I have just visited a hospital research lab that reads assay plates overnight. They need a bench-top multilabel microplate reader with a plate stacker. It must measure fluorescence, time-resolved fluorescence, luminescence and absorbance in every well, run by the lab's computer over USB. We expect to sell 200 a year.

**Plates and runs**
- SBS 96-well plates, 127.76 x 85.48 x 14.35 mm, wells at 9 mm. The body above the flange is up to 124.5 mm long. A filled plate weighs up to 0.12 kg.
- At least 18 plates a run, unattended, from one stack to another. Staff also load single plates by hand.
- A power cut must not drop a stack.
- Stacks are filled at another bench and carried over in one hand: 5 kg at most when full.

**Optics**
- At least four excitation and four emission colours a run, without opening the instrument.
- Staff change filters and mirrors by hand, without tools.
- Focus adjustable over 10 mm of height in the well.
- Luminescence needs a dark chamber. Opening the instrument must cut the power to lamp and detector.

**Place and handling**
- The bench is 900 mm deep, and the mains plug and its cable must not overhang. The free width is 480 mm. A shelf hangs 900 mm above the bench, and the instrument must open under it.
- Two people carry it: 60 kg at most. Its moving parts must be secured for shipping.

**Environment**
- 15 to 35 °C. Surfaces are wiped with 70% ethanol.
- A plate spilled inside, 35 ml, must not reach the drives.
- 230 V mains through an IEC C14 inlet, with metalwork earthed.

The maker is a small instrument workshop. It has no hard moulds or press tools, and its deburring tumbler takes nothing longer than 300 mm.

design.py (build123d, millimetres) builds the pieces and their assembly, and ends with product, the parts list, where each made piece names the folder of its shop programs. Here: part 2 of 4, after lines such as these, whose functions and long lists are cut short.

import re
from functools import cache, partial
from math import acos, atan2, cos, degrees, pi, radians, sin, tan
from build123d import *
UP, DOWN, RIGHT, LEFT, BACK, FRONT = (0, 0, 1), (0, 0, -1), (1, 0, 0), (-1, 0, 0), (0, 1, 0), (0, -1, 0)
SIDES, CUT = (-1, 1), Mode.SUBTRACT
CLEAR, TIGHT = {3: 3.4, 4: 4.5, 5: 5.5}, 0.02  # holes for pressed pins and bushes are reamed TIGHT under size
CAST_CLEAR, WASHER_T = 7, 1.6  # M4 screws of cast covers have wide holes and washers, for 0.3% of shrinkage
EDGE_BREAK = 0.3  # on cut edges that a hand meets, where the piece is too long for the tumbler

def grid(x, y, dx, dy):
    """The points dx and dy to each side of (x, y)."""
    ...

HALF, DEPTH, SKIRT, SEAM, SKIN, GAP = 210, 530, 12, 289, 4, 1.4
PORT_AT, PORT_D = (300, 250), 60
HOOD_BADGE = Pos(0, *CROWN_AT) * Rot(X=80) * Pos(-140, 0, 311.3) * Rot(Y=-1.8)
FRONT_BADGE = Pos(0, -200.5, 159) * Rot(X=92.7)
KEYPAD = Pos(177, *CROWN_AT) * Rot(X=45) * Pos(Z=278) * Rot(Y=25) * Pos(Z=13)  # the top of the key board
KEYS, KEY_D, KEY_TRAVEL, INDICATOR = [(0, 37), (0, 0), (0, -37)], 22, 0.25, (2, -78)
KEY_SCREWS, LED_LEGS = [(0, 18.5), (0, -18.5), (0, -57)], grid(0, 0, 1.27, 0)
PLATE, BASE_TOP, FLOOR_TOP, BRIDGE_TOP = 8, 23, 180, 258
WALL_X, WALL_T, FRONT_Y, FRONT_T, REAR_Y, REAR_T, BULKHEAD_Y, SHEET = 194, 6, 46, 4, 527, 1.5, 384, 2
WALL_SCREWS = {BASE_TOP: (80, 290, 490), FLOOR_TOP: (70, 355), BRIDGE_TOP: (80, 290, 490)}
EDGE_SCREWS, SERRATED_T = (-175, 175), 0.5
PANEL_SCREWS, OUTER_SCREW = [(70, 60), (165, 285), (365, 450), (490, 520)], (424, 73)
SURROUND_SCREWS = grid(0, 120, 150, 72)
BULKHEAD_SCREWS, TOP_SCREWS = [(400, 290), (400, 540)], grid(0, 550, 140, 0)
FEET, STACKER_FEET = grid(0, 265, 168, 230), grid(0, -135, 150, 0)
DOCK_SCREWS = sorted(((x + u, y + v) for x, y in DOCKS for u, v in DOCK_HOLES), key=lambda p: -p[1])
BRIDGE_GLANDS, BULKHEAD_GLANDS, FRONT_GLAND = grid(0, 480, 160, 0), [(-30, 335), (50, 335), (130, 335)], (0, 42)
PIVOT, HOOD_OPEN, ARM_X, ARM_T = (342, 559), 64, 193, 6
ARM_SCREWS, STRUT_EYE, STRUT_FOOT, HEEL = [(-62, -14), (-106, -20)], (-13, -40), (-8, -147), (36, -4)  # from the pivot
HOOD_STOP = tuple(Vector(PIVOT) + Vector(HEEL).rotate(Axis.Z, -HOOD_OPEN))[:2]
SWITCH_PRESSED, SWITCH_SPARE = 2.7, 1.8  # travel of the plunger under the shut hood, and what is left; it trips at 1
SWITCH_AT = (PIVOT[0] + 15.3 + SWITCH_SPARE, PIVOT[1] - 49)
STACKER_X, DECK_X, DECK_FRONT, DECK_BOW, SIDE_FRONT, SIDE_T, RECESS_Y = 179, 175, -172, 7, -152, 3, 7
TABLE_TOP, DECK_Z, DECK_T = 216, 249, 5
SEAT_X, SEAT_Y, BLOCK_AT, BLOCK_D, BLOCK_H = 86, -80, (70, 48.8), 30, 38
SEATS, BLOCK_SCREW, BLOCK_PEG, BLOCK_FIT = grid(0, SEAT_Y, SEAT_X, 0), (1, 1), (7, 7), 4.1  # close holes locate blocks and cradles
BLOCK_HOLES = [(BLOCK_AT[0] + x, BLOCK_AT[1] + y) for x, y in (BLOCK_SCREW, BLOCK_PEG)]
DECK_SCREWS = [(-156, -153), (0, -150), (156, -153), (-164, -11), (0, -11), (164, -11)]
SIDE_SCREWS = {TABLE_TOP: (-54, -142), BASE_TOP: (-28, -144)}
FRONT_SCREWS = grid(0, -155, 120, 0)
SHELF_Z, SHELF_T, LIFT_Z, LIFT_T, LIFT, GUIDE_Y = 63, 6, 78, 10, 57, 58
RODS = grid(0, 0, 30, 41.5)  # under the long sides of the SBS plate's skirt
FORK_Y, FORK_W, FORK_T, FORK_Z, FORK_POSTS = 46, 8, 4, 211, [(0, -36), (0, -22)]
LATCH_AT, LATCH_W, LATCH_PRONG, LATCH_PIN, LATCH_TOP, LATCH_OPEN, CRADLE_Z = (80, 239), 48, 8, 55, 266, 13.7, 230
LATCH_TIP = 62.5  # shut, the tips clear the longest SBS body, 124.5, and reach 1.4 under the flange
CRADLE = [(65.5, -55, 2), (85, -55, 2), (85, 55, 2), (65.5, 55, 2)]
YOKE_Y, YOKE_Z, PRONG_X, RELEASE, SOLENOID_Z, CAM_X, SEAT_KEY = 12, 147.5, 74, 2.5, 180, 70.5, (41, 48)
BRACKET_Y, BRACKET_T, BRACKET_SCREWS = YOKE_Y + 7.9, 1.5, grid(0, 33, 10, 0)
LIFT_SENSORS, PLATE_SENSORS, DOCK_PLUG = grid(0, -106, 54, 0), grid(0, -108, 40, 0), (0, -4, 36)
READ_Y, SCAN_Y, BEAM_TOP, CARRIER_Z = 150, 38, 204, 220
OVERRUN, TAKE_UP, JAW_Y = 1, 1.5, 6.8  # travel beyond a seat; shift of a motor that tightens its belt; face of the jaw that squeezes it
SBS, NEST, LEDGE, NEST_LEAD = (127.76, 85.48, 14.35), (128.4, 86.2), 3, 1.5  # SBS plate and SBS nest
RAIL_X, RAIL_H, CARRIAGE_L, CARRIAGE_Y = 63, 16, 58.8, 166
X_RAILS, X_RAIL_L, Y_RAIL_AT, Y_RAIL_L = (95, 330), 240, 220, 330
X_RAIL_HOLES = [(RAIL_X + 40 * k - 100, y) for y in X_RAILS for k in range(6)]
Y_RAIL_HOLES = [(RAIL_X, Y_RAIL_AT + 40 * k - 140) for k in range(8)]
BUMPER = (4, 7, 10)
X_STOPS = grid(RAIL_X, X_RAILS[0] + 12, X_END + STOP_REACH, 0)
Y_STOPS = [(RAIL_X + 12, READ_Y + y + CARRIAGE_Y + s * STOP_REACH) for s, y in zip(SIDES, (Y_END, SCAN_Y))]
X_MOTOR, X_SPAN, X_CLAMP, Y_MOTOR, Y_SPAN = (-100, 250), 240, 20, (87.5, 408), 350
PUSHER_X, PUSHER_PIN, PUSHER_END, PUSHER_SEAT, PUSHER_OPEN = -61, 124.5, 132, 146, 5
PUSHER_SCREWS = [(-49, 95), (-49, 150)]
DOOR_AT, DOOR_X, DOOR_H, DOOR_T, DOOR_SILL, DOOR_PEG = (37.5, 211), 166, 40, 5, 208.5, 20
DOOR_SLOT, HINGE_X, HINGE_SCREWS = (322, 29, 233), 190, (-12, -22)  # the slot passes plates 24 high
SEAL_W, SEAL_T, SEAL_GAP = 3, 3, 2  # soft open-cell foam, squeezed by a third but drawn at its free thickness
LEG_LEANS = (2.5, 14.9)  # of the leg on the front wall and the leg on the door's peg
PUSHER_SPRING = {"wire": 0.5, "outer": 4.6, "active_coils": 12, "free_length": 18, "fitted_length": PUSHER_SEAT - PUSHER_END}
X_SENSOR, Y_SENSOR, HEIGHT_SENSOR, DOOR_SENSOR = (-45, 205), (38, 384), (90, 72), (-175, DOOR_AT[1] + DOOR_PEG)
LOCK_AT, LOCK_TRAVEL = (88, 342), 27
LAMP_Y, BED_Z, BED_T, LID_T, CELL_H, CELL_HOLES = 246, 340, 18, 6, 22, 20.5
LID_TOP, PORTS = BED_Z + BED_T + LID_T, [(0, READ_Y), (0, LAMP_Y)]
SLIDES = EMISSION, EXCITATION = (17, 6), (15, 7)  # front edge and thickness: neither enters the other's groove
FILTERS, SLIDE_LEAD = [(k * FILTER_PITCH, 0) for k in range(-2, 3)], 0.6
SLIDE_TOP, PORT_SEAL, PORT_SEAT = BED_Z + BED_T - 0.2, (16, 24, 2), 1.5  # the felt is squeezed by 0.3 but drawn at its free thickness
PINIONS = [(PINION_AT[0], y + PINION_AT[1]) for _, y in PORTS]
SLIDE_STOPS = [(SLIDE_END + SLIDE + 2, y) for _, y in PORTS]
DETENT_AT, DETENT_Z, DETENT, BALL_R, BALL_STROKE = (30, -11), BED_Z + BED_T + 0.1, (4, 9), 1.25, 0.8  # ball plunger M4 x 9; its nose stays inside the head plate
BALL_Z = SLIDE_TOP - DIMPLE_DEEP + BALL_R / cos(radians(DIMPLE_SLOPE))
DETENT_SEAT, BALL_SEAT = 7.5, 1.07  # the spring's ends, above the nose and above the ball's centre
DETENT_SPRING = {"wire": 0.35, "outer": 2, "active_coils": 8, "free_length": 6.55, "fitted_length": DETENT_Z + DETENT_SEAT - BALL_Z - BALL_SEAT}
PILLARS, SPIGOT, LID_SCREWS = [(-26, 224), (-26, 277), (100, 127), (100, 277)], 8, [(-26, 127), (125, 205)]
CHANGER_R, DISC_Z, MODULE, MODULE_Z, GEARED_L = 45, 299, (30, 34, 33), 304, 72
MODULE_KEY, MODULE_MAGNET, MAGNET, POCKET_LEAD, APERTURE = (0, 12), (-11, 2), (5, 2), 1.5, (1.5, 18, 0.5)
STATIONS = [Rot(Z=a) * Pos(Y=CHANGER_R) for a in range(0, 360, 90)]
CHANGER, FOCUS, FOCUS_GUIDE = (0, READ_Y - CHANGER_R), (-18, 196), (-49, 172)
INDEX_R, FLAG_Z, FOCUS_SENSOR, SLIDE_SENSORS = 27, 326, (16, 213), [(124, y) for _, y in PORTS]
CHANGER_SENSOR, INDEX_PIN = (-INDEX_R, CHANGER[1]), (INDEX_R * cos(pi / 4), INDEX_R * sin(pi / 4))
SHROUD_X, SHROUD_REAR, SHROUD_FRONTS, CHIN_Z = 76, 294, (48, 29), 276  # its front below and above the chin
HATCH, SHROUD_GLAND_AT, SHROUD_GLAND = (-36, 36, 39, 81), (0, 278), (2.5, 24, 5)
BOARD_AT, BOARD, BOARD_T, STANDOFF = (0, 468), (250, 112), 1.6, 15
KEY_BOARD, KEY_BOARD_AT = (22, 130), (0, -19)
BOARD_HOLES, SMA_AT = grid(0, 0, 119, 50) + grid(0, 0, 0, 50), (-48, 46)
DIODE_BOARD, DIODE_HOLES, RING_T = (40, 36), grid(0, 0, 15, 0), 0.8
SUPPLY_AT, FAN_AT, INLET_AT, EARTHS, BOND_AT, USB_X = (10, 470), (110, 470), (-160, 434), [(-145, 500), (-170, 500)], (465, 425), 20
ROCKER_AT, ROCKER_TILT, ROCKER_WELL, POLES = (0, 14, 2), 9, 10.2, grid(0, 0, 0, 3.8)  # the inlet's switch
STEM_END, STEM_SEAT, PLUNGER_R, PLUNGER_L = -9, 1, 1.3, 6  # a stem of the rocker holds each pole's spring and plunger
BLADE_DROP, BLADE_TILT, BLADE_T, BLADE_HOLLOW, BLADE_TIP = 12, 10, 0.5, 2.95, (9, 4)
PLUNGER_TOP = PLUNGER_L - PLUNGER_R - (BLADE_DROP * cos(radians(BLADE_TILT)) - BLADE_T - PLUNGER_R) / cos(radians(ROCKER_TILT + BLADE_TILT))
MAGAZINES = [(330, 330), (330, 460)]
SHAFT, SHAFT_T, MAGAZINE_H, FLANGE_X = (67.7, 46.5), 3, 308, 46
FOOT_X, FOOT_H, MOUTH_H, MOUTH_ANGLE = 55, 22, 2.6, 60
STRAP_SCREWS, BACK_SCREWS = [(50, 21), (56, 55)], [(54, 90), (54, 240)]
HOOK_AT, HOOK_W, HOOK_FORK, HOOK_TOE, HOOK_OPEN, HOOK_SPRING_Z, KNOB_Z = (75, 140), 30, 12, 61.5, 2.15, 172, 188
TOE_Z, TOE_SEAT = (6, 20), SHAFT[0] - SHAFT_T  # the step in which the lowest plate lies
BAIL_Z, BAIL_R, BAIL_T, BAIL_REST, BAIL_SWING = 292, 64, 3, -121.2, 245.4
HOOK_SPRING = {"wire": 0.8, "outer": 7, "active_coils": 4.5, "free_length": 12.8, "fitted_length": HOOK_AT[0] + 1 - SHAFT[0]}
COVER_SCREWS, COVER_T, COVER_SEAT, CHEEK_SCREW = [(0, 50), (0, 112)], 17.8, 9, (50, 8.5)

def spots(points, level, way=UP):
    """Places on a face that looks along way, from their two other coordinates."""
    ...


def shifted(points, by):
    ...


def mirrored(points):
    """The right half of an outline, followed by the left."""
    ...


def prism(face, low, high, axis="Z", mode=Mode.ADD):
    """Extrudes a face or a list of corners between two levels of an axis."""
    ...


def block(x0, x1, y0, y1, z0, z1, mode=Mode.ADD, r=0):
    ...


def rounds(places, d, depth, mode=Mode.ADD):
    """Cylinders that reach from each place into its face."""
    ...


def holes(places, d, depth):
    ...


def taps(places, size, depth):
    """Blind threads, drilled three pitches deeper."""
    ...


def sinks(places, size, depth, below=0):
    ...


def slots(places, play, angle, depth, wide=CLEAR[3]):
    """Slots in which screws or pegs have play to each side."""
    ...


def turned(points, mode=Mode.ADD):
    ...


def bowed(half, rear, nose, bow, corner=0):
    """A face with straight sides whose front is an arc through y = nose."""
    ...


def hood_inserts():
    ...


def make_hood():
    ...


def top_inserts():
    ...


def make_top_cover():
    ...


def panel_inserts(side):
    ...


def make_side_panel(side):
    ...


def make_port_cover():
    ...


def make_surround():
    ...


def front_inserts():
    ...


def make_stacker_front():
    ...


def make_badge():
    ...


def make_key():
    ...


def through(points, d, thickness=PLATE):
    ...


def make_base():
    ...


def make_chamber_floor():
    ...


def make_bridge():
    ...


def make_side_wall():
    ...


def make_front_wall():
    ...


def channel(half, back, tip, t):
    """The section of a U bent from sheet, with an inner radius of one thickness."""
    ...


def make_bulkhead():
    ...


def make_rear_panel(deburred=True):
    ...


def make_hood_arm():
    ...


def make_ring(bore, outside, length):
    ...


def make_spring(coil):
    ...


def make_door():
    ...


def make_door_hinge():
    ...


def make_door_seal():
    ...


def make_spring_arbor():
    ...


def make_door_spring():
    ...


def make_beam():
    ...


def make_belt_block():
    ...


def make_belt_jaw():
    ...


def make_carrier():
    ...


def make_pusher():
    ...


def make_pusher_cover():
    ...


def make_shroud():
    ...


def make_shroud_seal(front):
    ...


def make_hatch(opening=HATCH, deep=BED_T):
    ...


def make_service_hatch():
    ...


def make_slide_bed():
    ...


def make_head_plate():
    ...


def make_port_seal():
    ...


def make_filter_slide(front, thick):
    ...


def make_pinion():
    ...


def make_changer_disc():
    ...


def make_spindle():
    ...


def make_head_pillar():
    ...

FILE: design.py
# Stacker

def side_taps(top):
    for s in SIDES:
        taps(spots([(y, PLATE / 2) for y in SIDE_SCREWS[top]], s * DECK_X, (s, 0, 0)), 4, 11)


def at_seats(points):
    return [p for seat in SEATS for p in shifted(points, seat)]


GUIDES = at_seats(grid(0, 0, 0, GUIDE_Y))


def make_stacker_base():
    with BuildPart() as base:
        block(-DECK_X, DECK_X, -164, 4, 0, PLATE, r=8)
        through(STACKER_FEET + [p for p in DOCK_SCREWS if p[1] < 0], 5)
        through(GUIDES, CLEAR[5])
        through(FRONT_SCREWS, CLEAR[4])
        side_taps(BASE_TOP)
    return base.part


def make_motor_shelf():
    with BuildPart() as shelf:
        block(-132, 132, SEAT_Y - GUIDE_Y - 10, SEAT_Y + GUIDE_Y + 10, 0, SHELF_T, r=6)
        block(-35, 35, SEAT_Y - 40, SEAT_Y + 40, 0, SHELF_T, CUT, r=8)
        through(GUIDES, CLEAR[5], SHELF_T)
        through(LIFT_SENSORS, 8, SHELF_T)
        through(SEATS, 22.2, SHELF_T)  # NEMA 17 faces
        through(at_seats(grid(0, 0, 15.5, 15.5)), CLEAR[3], SHELF_T)
    return shelf.part


def make_shelf_spacer():
    return make_ring(CLEAR[5], 14, SHELF_Z - BASE_TOP)


def make_deck_spacer():
    return make_ring(CLEAR[4], 10, DECK_Z - TABLE_TOP)


def make_guide_pillar():
    high, stop = TABLE_TOP - PLATE - SHELF_Z - SHELF_T, LIFT + 20
    with BuildPart() as pillar:  # its shoulder ends the lift's stroke
        turned([(0, 0), (5.5, 0), (5.95, 0.5), (5.95, stop), (8, stop), (8, high - 0.5), (7.5, high), (0, high)])
        taps(spots([(0, 0)], high) + spots([(0, 0)], 0, DOWN), 5, 13)
    return pillar.part


def make_lift_plate():
    with BuildPart() as lift:
        prism(mirrored([(14, -GUIDE_Y - 14, 8), (40, -46, 8), (40, 46, 8), (14, GUIDE_Y + 14, 8)]), 0, LIFT_T)
        through(grid(0, 0, 0, GUIDE_Y), 18 - TIGHT, LIFT_T)
        through([(0, 0)], 10.5, LIFT_T)
        through(grid(0, 0, 8, 0) + RODS + FORK_POSTS, CLEAR[3], LIFT_T)
    return lift.part


def make_lift_rod():
    high = TABLE_TOP - LIFT_Z - LIFT_T
    with BuildPart() as rod:
        turned([(0, 0), (3, 0), (3, high - 0.3), (2.7, high), (0, high)])
        taps(spots([(0, 0)], 0, DOWN), 3, 7)
    return rod.part


def make_fork_post():
    high = FORK_Z - LIFT_Z - LIFT_T
    with BuildPart() as post:
        rounds(spots([(0, 0)], high), 6, high)
        taps(spots([(0, 0)], high) + spots([(0, 0)], 0, DOWN), 3, 7)
    return post.part


def make_fork():
    y = NEST[1] / 2
    with BuildPart() as fork:
        prism(mirrored([(FORK_Y, 0, 1), (FORK_Y, 8.2), (y + 1.4, 8.2), (y, 5.8), (y, FORK_T, 1.6)]), -FORK_W / 2, FORK_W / 2, "X")
        sinks(spots(FORK_POSTS, FORK_T), 3, FORK_T)
    return fork.part


def make_table():
    with BuildPart() as table:
        prism(bowed(DECK_X, -3, DECK_FRONT - DECK_BOW + 3, DECK_BOW, 4), 0, PLATE)
        with BuildSketch():
            with Locations(*grid(0, -36, 167, 0)):
                SlotOverall(16, 3.5, rotation=90)
            with Locations(*grid(0, -70, 24, 0)):
                SlotOverall(34, 9, rotation=90)
                with Locations((0, -12)):
                    Circle(7)
        extrude(amount=PLATE, mode=CUT)
        for x, y in SEATS:  # troughs for the forks; their floors keep spills off solenoid and lead screw
            block(x - 6, x + 6, y - FORK_Y - 3, y + FORK_Y + 3, FORK_Z - 1 - TABLE_TOP + PLATE, PLATE, CUT, r=3.5)
        through(grid(0, -70, 138, 0), 14)
        through(PLATE_SENSORS, 8)
        through(at_seats(RODS + FORK_POSTS), 6.6)
        through(at_seats(grid(0, YOKE_Y, PRONG_X, 0)), 5.8)
        through(at_seats(BRACKET_SCREWS), 3)
        through(DECK_SCREWS, 4)
        sinks(spots(GUIDES, PLATE), 5, PLATE)
        sinks(spots(FRONT_SCREWS, PLATE), 4, PLATE)
        side_taps(TABLE_TOP)
    return table.part


def make_deck(deburred=True):
    with BuildSketch() as opening:
        RectangleRounded(131, 89, 3.5)
        add(bowed(46, 0, -56, 13))
        RectangleRounded(73, 2 * FORK_Y + 2, 3.5)
        with Locations(*grid(0, 0, 0, (LATCH_W - LATCH_PRONG) / 2)):
            RectangleRounded(164.5, LATCH_PRONG + 2, 3.5)
    with BuildPart() as deck:
        prism(bowed(DECK_X, RECESS_Y - 1, DECK_FRONT - DECK_BOW, DECK_BOW, 1.5), 0, DECK_T)
        with BuildSketch():
            with Locations(*SEATS):
                add(opening.sketch)
        extrude(amount=DECK_T, mode=CUT)
        if deburred:
            chamfer(deck.faces().filter_by(Plane.XY).edges(), EDGE_BREAK)
        through(at_seats(grid(0, 0, *BLOCK_HOLES[0]) + grid(0, 0, *BLOCK_HOLES[1])), BLOCK_FIT, DECK_T)
        through(at_seats(grid(0, 0, CAM_X, 0)), 6 - TIGHT, DECK_T)
        through(at_seats([SEAT_KEY]), 3 - TIGHT, DECK_T)  # a magazine that is turned round lands on this pin
        sinks(spots(DECK_SCREWS, DECK_T), 4, DECK_T)
    return deck.part


def make_cam_pin():
    with BuildPart() as cam:  # its cone spreads a hook once the latches have taken the stack
        turned([(0, -4.8), (2.7, -4.8), (3.03, -4.2), (3.03, 0), (5, 0), (5, 1), (1, 9), (0, 9)])
    return cam.part


def make_cradle():
    high, (x, y) = DECK_Z - CRADLE_Z, BLOCK_HOLES[0]
    with BuildPart() as cradle:  # its floor carries the latch and so the stack
        prism(CRADLE, 0, high)
        block(60, 90, -LATCH_W / 2 - 0.2, LATCH_W / 2 + 0.2, 3, high, CUT)
        for s in SIDES:
            block(60, 90, s * LATCH_PIN / 2, s * 60, 0, high - 5, CUT)
        through(grid(x, 0, 0, y), BLOCK_FIT, high)
        through(grid(PRONG_X, 0, 0, YOKE_Y), 7, high)
        holes(spots([(LATCH_AT[0], LATCH_AT[1] - CRADLE_Z)], LATCH_PIN / 2, BACK), 5 - TIGHT, LATCH_PIN)
    return cradle.part


def make_latch():
    tip, top = LATCH_TIP - LATCH_AT[0], LATCH_TOP - LATCH_AT[1]
    with BuildPart() as latch:  # a rising plate pushes the slope aside; the latch falls back by its weight
        prism([(-13.5, -6), (-4, -6), (5, -3.5, 3), (5, 2, 4), (-14.6, top), (tip, top), (tip, top - 1.5), (-13.5, 13, 8)], -LATCH_W / 2, LATCH_W / 2, "Y")
        block(-20, 10, LATCH_PRONG - LATCH_W / 2, LATCH_W / 2 - LATCH_PRONG, 7, 30, CUT)
        holes(spots([(0, 0)], LATCH_W / 2, BACK), 5.1, LATCH_W)
    return latch.part


def make_yoke():
    tip = CRADLE_Z + 2 - YOKE_Z
    with BuildPart() as yoke:
        prism(mirrored([(PRONG_X + 2.5, 0, 3), (PRONG_X + 2.5, tip - 2), (PRONG_X - 1, tip), (PRONG_X - 2.5, tip), (PRONG_X - 2.5, 9.5, 3)]), 0, SHEET)
        through([(0, SOLENOID_Z - 23.3 - RELEASE - YOKE_Z)], 2 - TIGHT, SHEET)
    return yoke.part


def make_solenoid_bracket():
    web, top, t = BRACKET_Y, TABLE_TOP - PLATE, BRACKET_T
    with BuildPart() as bracket:  # the yoke rests on its lower flange
        prism([(8, YOKE_Z), (web, YOKE_Z, t), (web, top, 2 * t), (39, top), (39, top - t), (web + t, top - t, t), (web + t, YOKE_Z - t, 2 * t), (8, YOKE_Z - t)], -15, 15, "X")
        holes(spots(BRACKET_SCREWS, top), CLEAR[3], t)
        slots(spots(grid(0, SOLENOID_Z, 0, 7.5), web, FRONT), 1, 90, t)  # they set how far the latches open
    return bracket.part


# Boards

def bare_board(size, screws, centre=(0, 0), leads=()):
    with BuildPart() as board:
        with BuildSketch():
            with Locations(centre):
                Rectangle(*size)
        extrude(amount=BOARD_T)
        through(screws, 3.2, BOARD_T)
        if leads:
            through(leads, 0.9, BOARD_T)
    return board.part


def make_controller():
    return bare_board(BOARD, BOARD_HOLES)


def make_diode_board():
    return bare_board(DIODE_BOARD, DIODE_HOLES)


def make_key_board():
    return bare_board(KEY_BOARD, KEY_SCREWS, KEY_BOARD_AT, shifted(LED_LEGS, INDICATOR))


# Magazines

def make_magazine_side(side, bevelled=True):
    x, y = SHAFT
    with BuildPart() as wall:  # takes the SBS footprint with 0.8 a side
        prism([(p[1], p[0], *p[2:]) for p in channel(y, x, FLANGE_X, SHAFT_T)], 0, MAGAZINE_H)
        prism([(FLANGE_X, MAGAZINE_H - 34), (FLANGE_X + 10, MAGAZINE_H), (FLANGE_X, MAGAZINE_H)], -y, y, "Y", CUT)
        block(FOOT_X, x, -y, y, 0, FOOT_H, CUT)  # room for latch, hook and the blocks' nest
        if bevelled:  # broken edges, and a lead-in for plates from below
            skins = wall.faces().filter_by(lambda face: face.area > SHAFT_T * MAGAZINE_H)
            chamfer([e for e in wall.edges() if sum(e in skin.edges() for skin in skins) == 1], EDGE_BREAK)
            lead = lambda u, z, s=1: [(s * u, z), (s * (u + MOUTH_H / tan(radians(MOUTH_ANGLE))), z), (s * u, z + MOUTH_H)]
            prism(lead(x - SHAFT_T, FOOT_H), 2 * SHAFT_T - y - 0.5, y - 2 * SHAFT_T + 0.5, "Y", CUT)
            for s in SIDES:
                prism(lead(y - SHAFT_T, 0, s), FLANGE_X, FOOT_X, "X", CUT)
        holes(spots(STRAP_SCREWS, -y, FRONT) + spots(BACK_SCREWS, y, BACK) + spots(COVER_SCREWS, x, RIGHT), 3, SHAFT_T)
        holes(spots([(0, BAIL_Z)], x, RIGHT), 4, SHAFT_T)
        holes(spots([(0, KNOB_Z)], x, RIGHT), 6.5, SHAFT_T)
    return wall.part if side > 0 else wall.part.mirror(Plane.YZ)


def make_magazine_back():
    with BuildPart() as back:
        block(-62, 62, 40, 278, 0, SHEET, r=2)
        holes(spots([(0, 18), (0, 310)], SHEET), 104, SHEET)
        through(mirrored(BACK_SCREWS), CLEAR[3], SHEET)
    return back.part


def make_magazine_strap():
    with BuildPart() as strap:  # its foot goes between the seat blocks
        prism(mirrored([(48, 2, 2), (54, 12, 2), (54, 38, 2), (62, 44, 2), (62, 62, 2)]), 0, SHEET)
        holes(spots([(0, 62)], SHEET), 92, SHEET)
        through(mirrored(STRAP_SCREWS), CLEAR[3], SHEET)
    return strap.part


def make_hook(stepped=True):
    x = HOOK_AT[0]
    with BuildPart() as hook:  # its barbs ride over a stack; the deck's cam pin enters between them and holds it open
        prism([(x - 3, 10, 5.5), (HOOK_TOE, 10), (HOOK_TOE, TOE_Z[0] - 0.8), (65, 0.4), (x + 3, 0.4, 1), (x + 3, KNOB_Z + 12, 1), (x - 3, KNOB_Z + 12, 1),
               (x - 3, 38, 5.5), (SHAFT[0], 34), (SHAFT[0], 26), (x - 3, 22, 5.5)], -HOOK_W / 2, HOOK_W / 2, "Y")
        block(HOOK_TOE, x - 3, -HOOK_FORK / 2, HOOK_FORK / 2, 0, 50, CUT)
        if stepped:
            block(HOOK_TOE, TOE_SEAT, -HOOK_W / 2, HOOK_W / 2, *TOE_Z, CUT)
        holes(spots([HOOK_AT], HOOK_W / 2, BACK), 3.2, HOOK_W)
        holes(spots(COVER_SCREWS, x - 3, LEFT), 13, 6)
        holes(spots([(0, HOOK_SPRING_Z)], x - 3, LEFT), HOOK_SPRING["outer"] + 0.5, 4)
        holes(spots([(0, KNOB_Z)], x - 3, LEFT), CLEAR[3], 6)
        holes(spots([(0, KNOB_Z)], x - 3, LEFT), 6, 1.5)
    return hook.part


def make_hook_cover():
    with BuildPart() as cover:
        prism(mirrored([(20, 20, 2), (20, 158, 19)]), 0, COVER_T)
        chamfer(cover.faces().sort_by(Axis.Z)[-1].edges(), 1)
        prism([(20, 0), (20, COVER_T), (-20, COVER_T), (-20, 0), (-19.3, 0), (-19.3, COVER_T - 0.7, 2), (19.3, COVER_T - 0.7, 2), (19.3, 0)], 127, 128, "Y", CUT)  # seam of the cap
        block(-HOOK_W / 2 - 0.3, HOOK_W / 2 + 0.3, 0, 170, 0, COVER_T - 3, CUT)
        block(-20, 20, 148, 170, 0, COVER_T - 3, CUT)
        holes(spots([CHEEK_SCREW], -20, LEFT), 1.8, 5)
        rounds(spots(COVER_SCREWS, COVER_T), 11, COVER_T)
        through(COVER_SCREWS, CLEAR[3], COVER_T)
        holes(spots(COVER_SCREWS, COVER_T), 6.5, COVER_T - COVER_SEAT)
        holes(spots([(HOOK_AT[1], HOOK_AT[0] - SHAFT[0])], 20, RIGHT), 3.15, 40)
    return cover.part


def make_knob():
    with BuildPart() as knob:
        turned([(0, 0), (27, 0), (27, 11.5), (25.5, 13), (0, 13)])
        block(-HOOK_W / 2 - 0.1, HOOK_W / 2 + 0.1, -30, 30, 0, 5.5, CUT)
        taps(spots([(0, 0)], 5.5, DOWN), 3, 4.5)
    return knob.part


def make_loading_base():
    with BuildPart() as base:  # holds a stack above the hooks' toes, so that a magazine takes it up or leaves it there
        block(-59, 59, -SBS[1] / 2, SBS[1] / 2, 0, 9.5, r=3)
        block(-55, 55, -37, 37, 0, 10.3, r=3)  # enters the SBS skirt
        block(SKIN - 59, 59 - SKIN, SKIN - SBS[1] / 2, SBS[1] / 2 - SKIN, 0, 6, CUT, r=2)
    return base.part


def make_bail():
    with BuildPart() as bail:
        prism(channel(SHAFT[0] + 3.3, BAIL_R, -8, BAIL_T), -7, 7, "Y")
        holes(spots([(0, 0)], 80, RIGHT), 4.3, 160)
    return bail.part


# Bought parts

def socket(top, size):
    """A hexagon socket of that width across flats."""
    prism([(size / 3 ** 0.5 * cos(k * pi / 3), size / 3 ** 0.5 * sin(k * pi / 3)) for k in range(6)], top - 0.55 * size, top, mode=CUT)


@cache
def screw(standard, d, length):
    """ISO4762 cap, ISO7380 button, ISO10642 countersunk, ISO4026 set or pan-head tapping screw."""
    r, cap = d / 2, {2: 1.9, 3: 2.75, 4: 3.5, 5: 4.25}.get(d)
    head, key = {"ISO4762": ([(r, 0), (cap, 0), (cap, d), (0, d)], {2: 1.5, 3: 2.5}.get(d, d - 1)),
                 "ISO7380": ([(r, 0), (0.95 * d, 0), (0.9 * d, 0.2 * d), (0.7 * d, 0.42 * d), (0.42 * d, 0.55 * d), (0, 0.55 * d)], r + 0.5),
                 "ISO10642": ([(r, -0.62 * d), (1.12 * d, 0), (0, 0)], r + 0.5),
                 "ISO4026": ([(r, 0), (0, 0)], r),
                 "TAPPING": ([(r, 0), (0.95 * d, 0), (0.95 * d, 0.5 * d), (0.65 * d, 0.8 * d), (0, 0.8 * d)], r)}[standard]
    with BuildPart() as part:
        turned([(0, -length), (r, -length), *head])
        socket(head[-1][1], key)
    return part.part


@cache
def pin(d, length):
    return Cylinder(d / 2, length, align=(Align.CENTER, Align.CENTER, Align.MIN))


def make_nut(d, flats, high):
    with BuildPart() as nut:
        with BuildSketch():
            RegularPolygon(flats / 2, 6, major_radius=False)
            Circle(d / 2, mode=CUT)
        extrude(amount=high)
    return nut.part


def make_shoulder_screw(d, length):
    top = length + d / 2 + 1.5
    with BuildPart() as part:
        turned([(0, -d), (d / 2 - 0.5, -d), (d / 2 - 0.5, 0), (d / 2, 0), (d / 2, length), (d / 2 + 2, length), (d / 2 + 2, top), (0, top)])
        socket(top, d / 2)
    return part.part


def make_insert():
    with BuildPart() as insert:
        turned([(2, 0), (2.5, 0), (2.5, -6), (2, -6)])
    return insert.part


def make_standoff(high):
    with BuildPart() as standoff:
        add(make_nut(3, 5.5, high))
        rounds(spots([(0, 0)], high - 7), 3, high - 1)
    return standoff.part


def make_foot():
    with BuildPart() as foot:
        turned([(2.65, 0), (15, 0), (12.5, -15), (5.5, -15), (5.5, -4.2), (2.65, -4.2)])
    return foot.part


def rail_section(play):
    return mirrored([(7.5 + play, -play), (7.5 + play, 4.5), (6.3 + play, 6.3), (7.5 + play, 8), (7.5 + play, 10 + play)])


def make_rail(length):
    with BuildPart() as rail:
        prism(rail_section(0), -length / 2, length / 2, "X")
        with Locations((0, 0, 10)), GridLocations(40, 0, (length - 12) // 40 + 1, 1):
            CounterBoreHole(1.75, 3, 4.5)
    return rail.part


def make_carriage():
    with BuildPart() as carriage:
        block(-CARRIAGE_L / 2, CARRIAGE_L / 2, -15.5, 15.5, 4, RAIL_H - 0.6)
        block(-21.7, 21.7, -16, 16, 4, RAIL_H)
        prism(rail_section(0.05), -30, 30, "X", CUT)
        holes(spots(grid(0, 0, 12.5, 12.5), RAIL_H), 3, 4)
    return carriage.part


def make_motor(side, pitch, shaft, length=34):
    with BuildPart() as motor:
        block(-side / 2, side / 2, -side / 2, side / 2, -length, 0)
        chamfer(motor.edges().filter_by(Axis.Z), 4)
        rounds(spots([(0, 0)], 2), 22, 2)
        holes(spots([(0, 0)], 2), shaft + 0.1, 9)
        holes(spots(grid(0, 0, pitch / 2, pitch / 2), 0), 3, 5)
        block(-6, 6, -side / 2 - 5, 0, 1 - length, 8 - length)  # JST PH socket
    return motor.part


def make_motor_shaft():
    with BuildPart() as shaft:
        rounds(spots([(0, 0)], 22), 5, 28.9)
        block(-3, 3, 2, 3, 7, 22, CUT)
    return shaft.part


def make_gearbox_shaft():
    with BuildPart() as shaft:
        turned([(0, -6.9), (6, -6.9), (6, 8), (4, 8), (4, 22), (0, 22)])
        block(-3, 3, 3.5, 5, 10, 22, CUT)
        holes(spots([(0, 0)], 22), 4, 10)
    return shaft.part


def make_lead_nut():
    with BuildPart() as nut:
        turned([(4, -3.5), (11, -3.5), (11, 0), (5.1, 0), (5.1, 11.5), (4, 11.5)])
        holes(spots(grid(0, 0, 8, 0), 0), 3, 3.5)
    return nut.part


def make_pulley(hub):
    with BuildPart() as pulley:
        low, top = (-5.7, 10) if hub else (1.2, 9.7)
        turned([(2.52, low), (8, low), (8, 2.2), (5.7, 2.2), (5.7, 9), (8, 9), (8, top), (2.52, top)])
        if hub:
            holes(spots([(0, 0.5)], 8, BACK), 3, 8)
    return pulley.part


def make_belt(span):
    with BuildPart() as belt:
        with BuildSketch(Plane((span / 2, 0, 2.5))):
            SlotCenterToCenter(span, 14.1)
            SlotCenterToCenter(span, 11.4, mode=CUT)
        extrude(amount=6)
    return belt.part


def make_lens(crown):
    with BuildPart() as lens:
        with BuildSketch(Plane.XZ):
            with BuildLine():
                Polyline((0, 1.6 + crown), (0, 0), (10, 0), (10, 1.6))
                TangentArc((0, 1.6 + crown), (10, 1.6), tangent=(1, 0))
            make_face()
        revolve(axis=Axis.Z)
    return lens.part


def make_flanged_unit(d, length):
    """The flash lamp and the photomultiplier head."""
    with BuildPart() as unit:
        turned([(0, 2), (8, 2), (8, 0), (24, 0), (24, 3), (d / 2, 3), (d / 2, length, 2), (0, length)])
        through(grid(0, 0, CELL_HOLES, 0), CLEAR[3], 3)
    return unit.part


def make_detent_sleeve():
    (d, length), bore, lip = DETENT, BALL_R + 0.05, BALL_R - 0.04
    with BuildPart() as sleeve:  # its rolled lip keeps the ball against the spring inside
        turned([(lip, 0), (d / 2, 0), (d / 2, length), (0, length), (0, DETENT_SEAT), (bore, DETENT_SEAT), (bore, 0.15), (lip, 0.15)])
        block(-d, d, -0.3, 0.3, length - 0.7, length, CUT)
    return sleeve.part


def make_solenoid():
    with BuildPart() as frame:
        block(-8, 8, -6.1, 7.9, -15, 15)
        holes(spots([(0, 0)], -15, DOWN), 5.6, 20)
        holes(spots(grid(0, 0, 0, 7.5), 7.9, BACK), 3, 3)
    return frame.part


def make_plunger():
    with BuildPart() as plunger:
        rounds(spots([(0, 0)], 5), 5.5, 31)
        block(-3, 3, -1.05, 1.05, -26, -20.3, CUT)
        holes(spots([(0, -23.3)], 3, BACK), 2, 6)
    return plunger.part


def make_strut(d, length, bore=0):
    """Tube or rod of the gas spring, from its eye along y."""
    with BuildPart() as half:
        block(-6, 6, -6, 16, -3, 3, r=5)
        rounds(spots([(0, 0)], 15, FRONT), d, length - 15)
        holes(spots([(0, 0)], 3), 6.1, 6)
        if bore:
            holes(spots([(0, 0)], length, BACK), bore, length - 18)
    return half.part


def make_microswitch():
    with BuildPart() as case:
        block(-9.9, 9.9, -2.9, 7.3, 0, 6.4)
        for x in (-8, 0.8, 8):
            block(x - 0.25, x + 0.25, -7, 0, 1.6, 4.8)
        through(grid(0, 0, 4.75, 0), 2.35, 6.4)
        holes(spots([(-2.5, 3.2)], 7.3, BACK), 2.1, 7)
    return case.part


def make_tact_switch():
    with BuildPart() as body:
        block(-3, 3, -3, 3, 0, 3.5)
        holes(spots([(0, 0)], 3.5), 3.6, 1.5 + KEY_TRAVEL)
    return body.part


def make_led():
    with BuildPart() as led:
        turned([(0, 0), (2.9, 0), (2.9, 1), (2.5, 1), (2.5, 8.6, 2.4), (0, 8.6)])
        for x, y in LED_LEGS:
            block(x - 0.25, x + 0.25, y - 0.25, y + 0.25, -4, 0)
    return led.part


def make_supply():
    with BuildPart() as supply:
        block(-107.5, 107.5, -57.5, 57.5, 0, 30)
        block(-107.5, -90.5, -57.5, 57.5, 16, 30, CUT)
        holes(spots(grid(0, 0, 75, 25), 0, DOWN), 4, 5)
    return supply.part


def make_fan():
    with BuildPart() as fan:
        block(-40, 40, -40, 40, 0, 25, r=4)
        through([(0, 0)], 76.4, 25)
        through(grid(0, 0, 35.75, 35.75), 4.3, 25)
        rounds(spots([(0, 0)], 23), 35, 23)
        block(-39, 39, -1.5, 1.5, 0, 3)
        with Locations((0, 0, 14)), PolarLocations(26, 7):
            Box(21, 20, 1.2, rotation=(45, 0, 0))
    return fan.part


def make_inlet():
    _, y, z = ROCKER_AT
    contact = Vector(BLADE_TIP).rotate(Axis.Z, -BLADE_TILT).Y
    chamber = mirrored([(7, -2), (7, contact), (ROCKER_WELL, contact), (ROCKER_WELL, BLADE_DROP)])
    with BuildPart() as inlet:
        block(-15.5, 15.5, -25.75, 25.75, 0, 3, r=2)
        block(-13.7, 13.7, -23.7, 23.7, -24, 0)
        prism(mirrored([(13, -8), (14.3, -1.55)]), -5, 5, "Y")  # snaps
        block(-12.2, 12.2, -21.7, -5.3, -14, 3, CUT, r=2)
        block(-ROCKER_WELL, ROCKER_WELL, y - 6.7, y + 6.7, -5, 3, CUT)
        holes(spots([(0, z)], y + 8, BACK), 1.3, 16)
        for _, pole in POLES:  # a blade rocks on the middle terminal's edge, between its rest and its contact
            prism(shifted(chamber, (0, z - BLADE_DROP)), y + pole - 2.4, y + pole + 2.4, "Y", CUT)
            block(-0.6, 0.6, y + pole - 3, y + pole + 3, z - BLADE_DROP - 2, 0, CUT)  # takes the blade's ears
            prism(shifted([(-1, -2), (1, -2), (0, 0)], (0, z - BLADE_DROP)), y + pole - 3, y + pole + 3, "Y")
    return inlet.part


def make_rocker():
    stems = spots(POLES, STEM_END, DOWN)
    with BuildPart() as rocker:
        Box(19, 13.3, 5)
        Cylinder(0.6, 15.8, rotation=(90, 0, 0))  # trunnions and stems
        rounds(stems, 4.4, -STEM_END)
        holes(stems, 2 * PLUNGER_R + 0.1, STEM_SEAT - STEM_END)
    return rocker.part


def make_rocker_plunger():
    with BuildPart() as plunger:
        rounds(spots([(0, 0)], 0), 2 * PLUNGER_R, PLUNGER_L - PLUNGER_R)
        with Locations((0, 0, PLUNGER_R - PLUNGER_L)):
            Sphere(PLUNGER_R)
    return plunger.part


def make_contact_blade():
    (tip, wing), x, t = BLADE_TIP, BLADE_HOLLOW, BLADE_T
    with BuildPart() as blade:  # the plunger rides over its middle, and the rocker's stem takes it along by its flanks
        prism(mirrored([(x + t, 0, 2 * t), (x + t, wing), (tip, wing), (tip, wing + t), (x, wing + t), (x, t, t)]), -2.2, 2.2, "Y")
        block(-0.5, 0.5, -2.9, 2.9, 0, t)
    return blade.part


def make_plug():
    with BuildPart() as plug:  # IEC 60320 C13
        block(-12, 12, -8, 8, -17, 0, r=2.5)
        block(-12.5, 12.5, -8.5, 8.5, 0, 26, r=3)
        turned([(0, 26), (7, 26), (4.5, 44), (0, 44)])
    return plug.part


def make_tie_mount():
    with BuildPart() as mount:
        block(-9.5, 9.5, -9.5, 9.5, 0, 1.5, r=2)
        block(-4.5, 4.5, -3, 3, 0, 4.5)
        block(-2, 2, -3, 3, 1.5, 3.2, CUT)
    return mount.part


def make_plate():
    with BuildPart() as plate:  # SBS plate, wells 96
        block(-SBS[0] / 2, SBS[0] / 2, -SBS[1] / 2, SBS[1] / 2, 0, 2.41, r=3.18)
        block(-61.7, 61.7, -40.6, 40.6, 2.41, SBS[2], r=2)
        block(-60, 60, -39, 39, 0, 1.5, CUT)
        with Locations((0, 0, SBS[2])), GridLocations(9, 9, 12, 8):
            Hole(3.3, 11)
    return plate.part


if __name__ == "__main__":
    cap, button, sunk, grub, tapping = (partial(screw, s) for s in ("ISO4762", "ISO7380", "ISO10642", "ISO4026", "TAPPING"))
    flip, origin = Rot(X=180), [(0, 0)]

    def at(places, piece):
        return [place * piece for place in places]

    def within(frames, places):
        return [frame * place for frame in frames for place in places]

    def both(points, x, way=1):
        """Places on the left and right; they look outward, or inward with way = -1."""
        return [p for s in SIDES for p in spots(points, s * x, (s * way, 0, 0))]

    def edges(rows):
        return [(u, z - PLATE / 2) for z, row in rows.items() for u in row]

    drives = [Pos(*X_MOTOR, FLOOR_TOP), Pos(*Y_MOTOR, BEAM_TOP) * Rot(Z=-90)]
    idlers = [drives[0] * Pos(X=X_SPAN), drives[1] * Pos(X=Y_SPAN)]
    clamps = [Pos(X_CLAMP, X_MOTOR[1], FLOOR_TOP), Pos(Y_MOTOR[0], READ_Y + CARRIAGE_Y, BEAM_TOP) * Rot(Z=-90)]
    carriages = [*(Pos(RAIL_X, y, FLOOR_TOP) for y in X_RAILS), Pos(RAIL_X, READ_Y + CARRIAGE_Y, BEAM_TOP) * Rot(Z=90)]
    carrier = Pos(0, READ_Y, CARRIER_Z)
    head_motors = spots(PINIONS + [CHANGER], LID_TOP, DOWN)
    motors = within(drives, [Pos(Z=-PLATE)]) + head_motors
    slides = [Pos(*port, SLIDE_TOP - thick) for port, (_, thick) in zip(PORTS, SLIDES)]
    filters, glass = within(spots(PORTS, SLIDE_TOP - 4.5), spots(FILTERS, 0)), pin(15, 4)
    screw_motors = spots(SEATS, SHELF_Z) + spots([FOCUS], LID_TOP, DOWN)
    modules = within([Pos(*CHANGER, MODULE_Z)], STATIONS) + [Pos(0, LAMP_Y, BED_Z) * flip]

    mirrors, mirror_glass = within(modules, [Pos(Z=18) * Rot(X=45) * Pos(Z=0.5)]), Box(25.2, 35.6, 1)
    latches = within(spots(SEATS, 0), [Rot(Z=180), Rot(Z=0)])
    blocks = within(spots(SEATS, DECK_Z + DECK_T), [Pos(p) * Rot(Z=a) for p, a in zip(grid(0, 0, *BLOCK_AT), (180, 90, 270, 0))])
    magazines = spots(MAGAZINES, 0)
    flanks = within(magazines, [Rot(Z=180), Rot(Z=0)])
    eye, foot = shifted([STRUT_EYE, STRUT_FOOT], PIVOT)
    strut_x, strut_lean = ARM_T + 8.3 - ARM_X, degrees(atan2(foot[0] - eye[0], eye[1] - foot[1]))
    switch = spots([SWITCH_AT], WALL_X, LEFT)[0] * Rot(Z=90)
    inlet = spots([INLET_AT], REAR_Y + REAR_T, BACK)[0] * Rot(Z=180)
    rocker = inlet * Pos(ROCKER_AT) * Rot(Y=-ROCKER_TILT)
    plungers = within([rocker], spots(POLES, PLUNGER_TOP))
    blades = [inlet * Pos(ROCKER_AT) * place * Rot(Y=BLADE_TILT) for place in spots(POLES, -BLADE_DROP)]
    detents = shifted(PORTS, DETENT_AT)
    long_standoffs = spots(shifted(DIODE_HOLES, PORTS[0]), FLOOR_TOP - PLATE, DOWN)
    standoffs = spots(shifted(DIODE_HOLES, PORTS[1]) + shifted(BOARD_HOLES, BOARD_AT), BRIDGE_TOP)
    panel_seats = both(PANEL_SCREWS, WALL_X, -1) + both([OUTER_SCREW], HALF - SKIN - WASHER_T)
    surround_seats = spots(SURROUND_SCREWS, FRONT_Y - FRONT_T - SKIN, FRONT)
    pillar_seats = spots(PILLARS, BRIDGE_TOP - PLATE, DOWN) + spots(PILLARS, LID_TOP)
    wall_seats = both(edges(WALL_SCREWS), WALL_X + WALL_T)
    earth_seats = spots([BOND_AT], -WALL_X, RIGHT) + spots(EARTHS, REAR_Y, FRONT)
    home_sensors = dict(zip(("x_home", "home1", "home2", "y_home", "door", "slide1_home", "slide2_home"),  # from the face toward the lead
                            spots([X_SENSOR], BEAM_TOP - PLATE - 1, DOWN) + spots(LIFT_SENSORS, LIFT_Z - 1, DOWN) + spots([Y_SENSOR], CARRIER_Z - 1, DOWN)
                            + spots([DOOR_SENSOR], DOOR_AT[0] + 2.3, BACK) + spots(SLIDE_SENSORS, SLIDE_TOP + 1)))
    head_sensors, plate_sensors = spots([CHANGER_SENSOR, FOCUS_SENSOR], FLAG_Z + 1), spots(PLATE_SENSORS, TABLE_TOP, DOWN)
    height_sensor = Pos(*HEIGHT_SENSOR, BRIDGE_TOP - PLATE)
    sensor_nuts = (spots([X_SENSOR], FLOOR_TOP) + spots(LIFT_SENSORS, SHELF_Z + SHELF_T) + spots([Y_SENSOR], BEAM_TOP) + spots([HEIGHT_SENSOR], BRIDGE_TOP)
                   + spots([DOOR_SENSOR], FRONT_Y, BACK) + spots(SLIDE_SENSORS + [CHANGER_SENSOR, FOCUS_SENSOR], LID_TOP) + spots(PLATE_SENSORS, TABLE_TOP - PLATE, DOWN))
    door_springs = [spots([DOOR_AT], x, RIGHT)[0] * Rot(Z=LEG_LEANS[0]) for x in (7 - HINGE_X, DOOR_X + 1)]
    stators = dict(zip(("x", "y", "slide1", "slide2", "changer", "lift1", "lift2", "focus"),
                       (p * Rot(Z=a) for p, a in zip(motors + screw_motors, (180, 270, 90, 90, 90, 90, 270, 90)))))
    plug = inlet * Pos(0, -13.5, 3)
    glands = spots(BULKHEAD_GLANDS, BULKHEAD_Y, FRONT) + spots(BRIDGE_GLANDS, BRIDGE_TOP) + spots([FRONT_GLAND], FRONT_Y, BACK) + spots([SHROUD_GLAND_AT], SHROUD_REAR, BACK)
    ties = [  # the piece that a tie mount sticks on, its place, the way it faces and the way of its bundle
        ("Head plate", (120, 280, LID_TOP), UP, BACK), ("Head plate", (100, 215, LID_TOP), UP, BACK),
        ("Bridge", (-12, 342, BRIDGE_TOP), UP, BACK), ("Bridge", (88, 215, BRIDGE_TOP), UP, BACK), ("Bulkhead", (-30, BULKHEAD_Y, 420), FRONT, UP),
        ("Bulkhead", (160, BULKHEAD_Y, 450), FRONT, UP), ("Hood arm 2", (ARM_X - ARM_T, 300, 529), LEFT, BACK), ("Hood", (HALF - SKIN, 180, 470), LEFT, BACK),
        ("Side wall 1", (-WALL_X, 480, 190), RIGHT, UP), ("Chamber floor", (-70, 340, FLOOR_TOP - PLATE), DOWN, BACK), ("Base", (*Y_MOTOR, BASE_TOP), UP, BACK),
        ("Stepper motor 2", (*Y_MOTOR, 162), DOWN, BACK), ("Side wall 2", (WALL_X, 480, 120), LEFT, UP), ("Base", (165, 260, BASE_TOP), UP, BACK),
        ("Stacker base", (0, -55, BASE_TOP), UP, BACK), ("Side wall 1", (-WALL_X, 140, DOOR_SENSOR[1]), RIGHT, BACK), ("Table", (0, -110, TABLE_TOP - PLATE), DOWN, BACK),
        ("Side wall 1", (-WALL_X, 435, 490), RIGHT, BACK), ("Chamber floor", (-30, 242, FLOOR_TOP - PLATE), DOWN, BACK),
        ("Base", (-100, 480, BASE_TOP), UP, RIGHT), ("Base", (20, 125, BASE_TOP), UP, BACK), ("Side wall 1", (-WALL_X, 350, DOOR_SENSOR[1]), RIGHT, BACK),
        ("Head plate", (68, 134, LID_TOP), UP, LEFT), ("Motor shelf", (0, -135, SHELF_Z + SHELF_T), UP, BACK)]

    assembly = Compound(children=[
        Location() * make_hood(),  # Hood-1
        Location() * make_top_cover(),  # Top cover-1
        Location() * make_side_panel(-1),  # Left panel-1
        Location() * make_side_panel(1),  # Right panel-1
        Location() * make_surround(),  # Surround-1
        Location() * make_stacker_front(),  # Stacker front-1
        *at(hood_inserts() + top_inserts() + panel_inserts(-1) + panel_inserts(1) + front_inserts() + within(blocks, spots([BLOCK_SCREW], 0, DOWN)), make_insert()),  # Insert
        *at(spots([PORT_AT], HALF, RIGHT), make_port_cover()),  # Port cover
        *at([HOOD_BADGE, FRONT_BADGE], make_badge()),  # Badge
        *at(spots(origin, REAR_Y + REAR_T, FRONT), make_rear_panel()),  # Rear panel
        *at(panel_seats + surround_seats + pillar_seats, make_ring(4.3, 12, WASHER_T)),  # Wide washer
        *at(within(panel_seats, [Pos(Z=WASHER_T)]), cap(4, 12)),  # Panel screw
        *at(within(surround_seats, [Pos(Z=WASHER_T)]), cap(4, 10)),  # Surround screw
        *at(spots(TOP_SCREWS + edges({BASE_TOP: EDGE_SCREWS, BRIDGE_TOP: EDGE_SCREWS}), REAR_Y + REAR_T, BACK), button(4, 8)),  # Rear screw

        Pos(Z=BASE_TOP - PLATE) * make_base(),  # Base-1
        Pos(Z=FLOOR_TOP - PLATE) * make_chamber_floor(),  # Chamber floor-1
        Pos(Z=BRIDGE_TOP - PLATE) * make_bridge(),  # Bridge-1
        Pos(Z=BRIDGE_TOP) * make_service_hatch(),  # Service hatch-1
        Pos(*LOCK_AT, BRIDGE_TOP + LOCK_TRAVEL) * cap(5, 35),  # Transport screw-1
        Pos(Y=BULKHEAD_Y) * make_bulkhead(),  # Bulkhead-1
        *at(spots(origin, -WALL_X - WALL_T, RIGHT) + spots(origin, WALL_X, RIGHT), make_side_wall()),  # Side wall
        *at(spots(origin, FRONT_Y, FRONT), make_front_wall()),  # Front wall
        *at(wall_seats + earth_seats, make_ring(4.3, 8, SERRATED_T)),  # Serrated washer
        *at(within(wall_seats, [Pos(Z=SERRATED_T)]), cap(4, 16)),  # Wall screw
        *at(spots(edges({FLOOR_TOP: EDGE_SCREWS, BRIDGE_TOP: EDGE_SCREWS}), FRONT_Y - FRONT_T, FRONT), button(4, 12)),  # Front wall screw
        *at(both(BULKHEAD_SCREWS, WALL_X - SHEET, -1), button(4, 8)),  # Bulkhead screw
        *at(spots(FEET + STACKER_FEET, BASE_TOP - PLATE), make_foot()),  # Foot
        *at(spots(FEET + STACKER_FEET, BASE_TOP - PLATE - 4.2, DOWN), cap(5, 10)),  # Foot screw

        *at(spots([PIVOT], -ARM_X, RIGHT) + spots([PIVOT], ARM_X - ARM_T, RIGHT), make_hood_arm()),  # Hood arm
        *at(both(shifted(ARM_SCREWS, PIVOT), ARM_X - ARM_T, -1), cap(4, 12)),  # Arm screw
        *at(both([PIVOT], WALL_X, -1), make_shoulder_screw(6, 10)),  # Pivot screw
        *at(both([PIVOT], WALL_X, -1) + spots([foot], strut_x + 3.3, RIGHT), make_ring(6.2, 12, 1)),  # Pivot washer
        *at(both([PIVOT], ARM_X - ARM_T - 0.1, -1), make_ring(6.2, 12, 2)),  # Pivot spacer
        *at(spots([eye], ARM_T - ARM_X, RIGHT), make_shoulder_screw(6, 12)),  # Eye screw
        *at(spots([eye], ARM_T - ARM_X, RIGHT), make_ring(6.2, 12, 5)),  # Eye spacer
        *at(spots([foot], -WALL_X, RIGHT), make_shoulder_screw(6, 20)),  # Strut screw
        *at(spots([foot], -WALL_X, RIGHT), make_ring(6.2, 12, 12)),  # Strut spacer
        *at(within(spots([eye], strut_x, RIGHT), [Rot(Z=strut_lean + 180)]), make_strut(15, 86, 6.1)),  # Gas spring tube
        *at(within(spots([foot], strut_x, RIGHT), [Rot(Z=strut_lean)]), make_strut(6, 80)),  # Gas spring rod
        *at(both([HOOD_STOP], WALL_X + WALL_T, -1), pin(6, 14)),  # Hood stop
        *at(spots(X_STOPS, FLOOR_TOP - 6) + spots(Y_STOPS, BEAM_TOP - 6) + spots(SLIDE_STOPS, BED_Z + 1.5), pin(4, 16)),  # Stop pin
        *at(spots(X_STOPS, FLOOR_TOP) + spots(Y_STOPS, BEAM_TOP), make_ring(*BUMPER)),  # Bumper
        switch * make_microswitch(),  # Hood switch-1
        *at(within([switch], spots([(-2.5, 3.2)], 0.3 + SWITCH_SPARE, BACK)), pin(2, 7)),  # Hood switch plunger
        *at(within([switch], spots(grid(0, 0, 4.75, 0), 6.4)), cap(2, 12)),  # Switch screw
        KEYPAD * Pos(Z=-BOARD_T) * make_key_board(),  # Key board-1
        *at(within([KEYPAD], spots(KEYS, 0)), make_tact_switch()),  # Key switch
        *at(within([KEYPAD], spots(KEYS, 2)), pin(3.5, 5)),  # Key switch button
        *at(within([KEYPAD], spots(KEYS, 5)), make_key()),  # Key
        KEYPAD * Pos(INDICATOR) * make_led(),  # Indicator-1
        *at(within([KEYPAD], spots(KEY_SCREWS, -BOARD_T, DOWN)), tapping(2.9, 9.5)),  # Key board screw

        *at(spots([(0, DOOR_AT[1])], DOOR_AT[0], FRONT), make_door()),  # Door
        *at(spots(origin, FRONT_Y - FRONT_T, FRONT), make_door_seal()),  # Door seal
        *at(spots(grid(0, DOOR_AT[1], HINGE_X, 0), DOOR_AT[0], FRONT), make_door_hinge()),  # Door hinge
        *at(spots([(s * HINGE_X, DOOR_AT[1] + z) for s in SIDES for z in HINGE_SCREWS], DOOR_AT[0] - 7.5, FRONT), cap(3, 16)),  # Door hinge screw
        *at(both([DOOR_AT], DOOR_X - 8.5), pin(3, 40)),  # Door pin
        *at(both(shifted([DOOR_AT], (0, DOOR_PEG)), DOOR_X - 8.5), pin(3, 28)),  # Door peg
        *at(both([DOOR_AT], DOOR_X + 0.25), make_spring_arbor()),  # Spring arbor
        *at(door_springs, make_door_spring()),  # Door spring

        *at(carriages[:2], make_rail(X_RAIL_L)),  # X rail
        *at(carriages[:2], make_carriage()),  # X carriage
        Pos(RAIL_X, Y_RAIL_AT, BEAM_TOP) * Rot(Z=90) * make_rail(Y_RAIL_L),  # Y rail-1
        carriages[2] * make_carriage(),  # Y carriage-1
        *at(spots(X_RAIL_HOLES, FLOOR_TOP + 5.5) + spots(Y_RAIL_HOLES, BEAM_TOP + 5.5), cap(3, 12)),  # Rail screw
        *at(within(carriages, spots(grid(0, 0, 12.5, 12.5), RAIL_H + 4.5)), cap(3, 8)),  # Carriage screw
        Pos(Z=BEAM_TOP - PLATE) * make_beam(),  # Beam-1
        *at([*stators.values()][:4], make_motor(35, 26, 5)),  # Stepper motor
        *at(motors[:4], make_motor_shaft()),  # Motor shaft
        stators["changer"] * make_motor(35, 26, 12, GEARED_L),  # Changer motor-1
        motors[4] * make_gearbox_shaft(),  # Changer shaft-1
        *at(within(drives, spots(grid(0, 0, 13, 13), 0)), cap(3, 12)),  # Stage motor screw
        *at(drives, make_pulley(True)),  # Pulley
        *at(within(drives, spots([(0, 0.5)], 7, BACK)) + within(head_motors[:2], spots([(0, 15.8)], 7, BACK)), grub(3, 5)),  # Set screw
        *at(idlers, make_pulley(False)),  # Idler
        *at(idlers, make_ring(5.3, 10, 1)),  # Idler washer
        *at(idlers, make_shoulder_screw(5, 10)),  # Idler screw
        drives[0] * make_belt(X_SPAN),  # X belt-1
        drives[1] * make_belt(Y_SPAN),  # Y belt-1
        *at(clamps, make_belt_block()),  # Belt block
        *at(within(clamps, spots(origin, JAW_Y + SHEET, FRONT)), make_belt_jaw()),  # Belt jaw
        *at(within(clamps, spots(grid(0, 2.5, 10, 0), RAIL_H + 4.5) + spots(grid(0, 12.5, 4, 0), JAW_Y + SHEET, BACK)), cap(3, 10)),  # Belt screw
        carrier * make_carrier(),  # Carrier-1
        carrier * Pos(PUSHER_X, 0, LEDGE) * make_pusher(),  # Pusher-1
        carrier * Pos(PUSHER_X, PUSHER_PIN, -4.5) * pin(3, 12),  # Pusher pin-1
        *at(within([carrier], spots([(PUSHER_X, 5.5)], PUSHER_END, BACK)), make_spring(PUSHER_SPRING)),  # Pusher spring
        carrier * Pos(Z=PLATE) * make_pusher_cover(),  # Pusher cover-1
        *at(within([carrier], spots(PUSHER_SCREWS, PLATE + 1)), button(3, 8)),  # Pusher screw
        carrier * Pos(Z=LEDGE) * make_plate(),  # Microplate-1
        *at(home_sensors.values(), pin(8, 30)),  # Home sensor
        *at(head_sensors, pin(8, 45)),  # Head sensor
        *at(plate_sensors, pin(8, 30)),  # Plate sensor
        height_sensor * pin(8, 30),  # Height sensor-1
        *at(sensor_nuts, make_nut(8, 13, 4)),  # Sensor nut

        *at(spots(PILLARS, BRIDGE_TOP), make_head_pillar()),  # Head pillar
        *at(within(pillar_seats, [Pos(Z=WASHER_T)]), cap(4, 12)),  # Pillar screw
        Location() * make_shroud(),  # Shroud-1
        Pos(Z=BRIDGE_TOP) * make_shroud_seal(SHROUD_FRONTS[0]),  # Lower seal-1
        Pos(Z=BED_Z - SEAL_GAP) * make_shroud_seal(SHROUD_FRONTS[1]),  # Upper seal-1
        *at(glands[-1:], make_ring(*SHROUD_GLAND)),  # Shroud gland
        Pos(Z=BED_Z + BED_T) * make_hatch(),  # Hatch-1
        Pos(Z=BED_Z) * make_slide_bed(),  # Slide bed-1
        Pos(Z=BED_Z + BED_T) * make_head_plate(),  # Head plate-1
        *at(spots(LID_SCREWS, LID_TOP), cap(4, 16)),  # Head plate screw
        *at(within(head_motors, spots(grid(0, 0, 13, 13), LID_T - 0.3)) + within(screw_motors[2:], spots(grid(0, 0, 15.5, 15.5), LID_T - 0.3)), sunk(3, 10)),  # Head motor screw
        *at(spots(PORTS, BED_Z + BED_T + PORT_SEAT, DOWN), make_port_seal()),  # Port seal
        *at(spots(detents, DETENT_Z), make_detent_sleeve()),  # Detent sleeve
        *at(spots(detents, BALL_Z), Sphere(BALL_R)),  # Detent ball
        *at(spots(detents, DETENT_Z + DETENT_SEAT, DOWN), make_spring(DETENT_SPRING)),  # Detent spring
        slides[0] * make_filter_slide(*EMISSION),  # Emission slide-1
        slides[1] * make_filter_slide(*EXCITATION),  # Excitation slide-1
        filters[0] * glass,  # Blue emission filter-1
        filters[1] * glass,  # Green emission filter-1
        filters[2] * glass,  # Orange emission filter-1
        filters[3] * glass,  # Europium emission filter-1
        filters[4] * glass,  # Luminescence filter-1
        filters[5] * glass,  # UV excitation filter-1
        filters[6] * glass,  # Violet absorbance filter-1
        filters[7] * glass,  # Blue absorbance filter-1
        filters[8] * glass,  # Blue excitation filter-1
        filters[9] * glass,  # Green excitation filter-1
        *at(within(head_motors[:2], [Pos(Z=6.3)]), make_pinion()),  # Pinion
        Pos(*CHANGER, DISC_Z + PLATE) * Rot(Z=180) * make_spindle(),  # Spindle-1
        *at(within(head_motors[2:], spots([(0, 16)], 9.5, BACK)), grub(3, 6)),  # Spindle screw
        *at(spots([CHANGER], DISC_Z + 4, DOWN), cap(4, 45)),  # Draw screw
        Pos(*CHANGER, DISC_Z) * make_changer_disc(),  # Changer disc-1
        Pos(*CHANGER) * Pos(*INDEX_PIN, FLAG_Z - 26) * pin(6, 26),  # Index pin-1
        *at(within(modules[:4], spots([MODULE_KEY], -4)), pin(3, 10)),  # Module pin
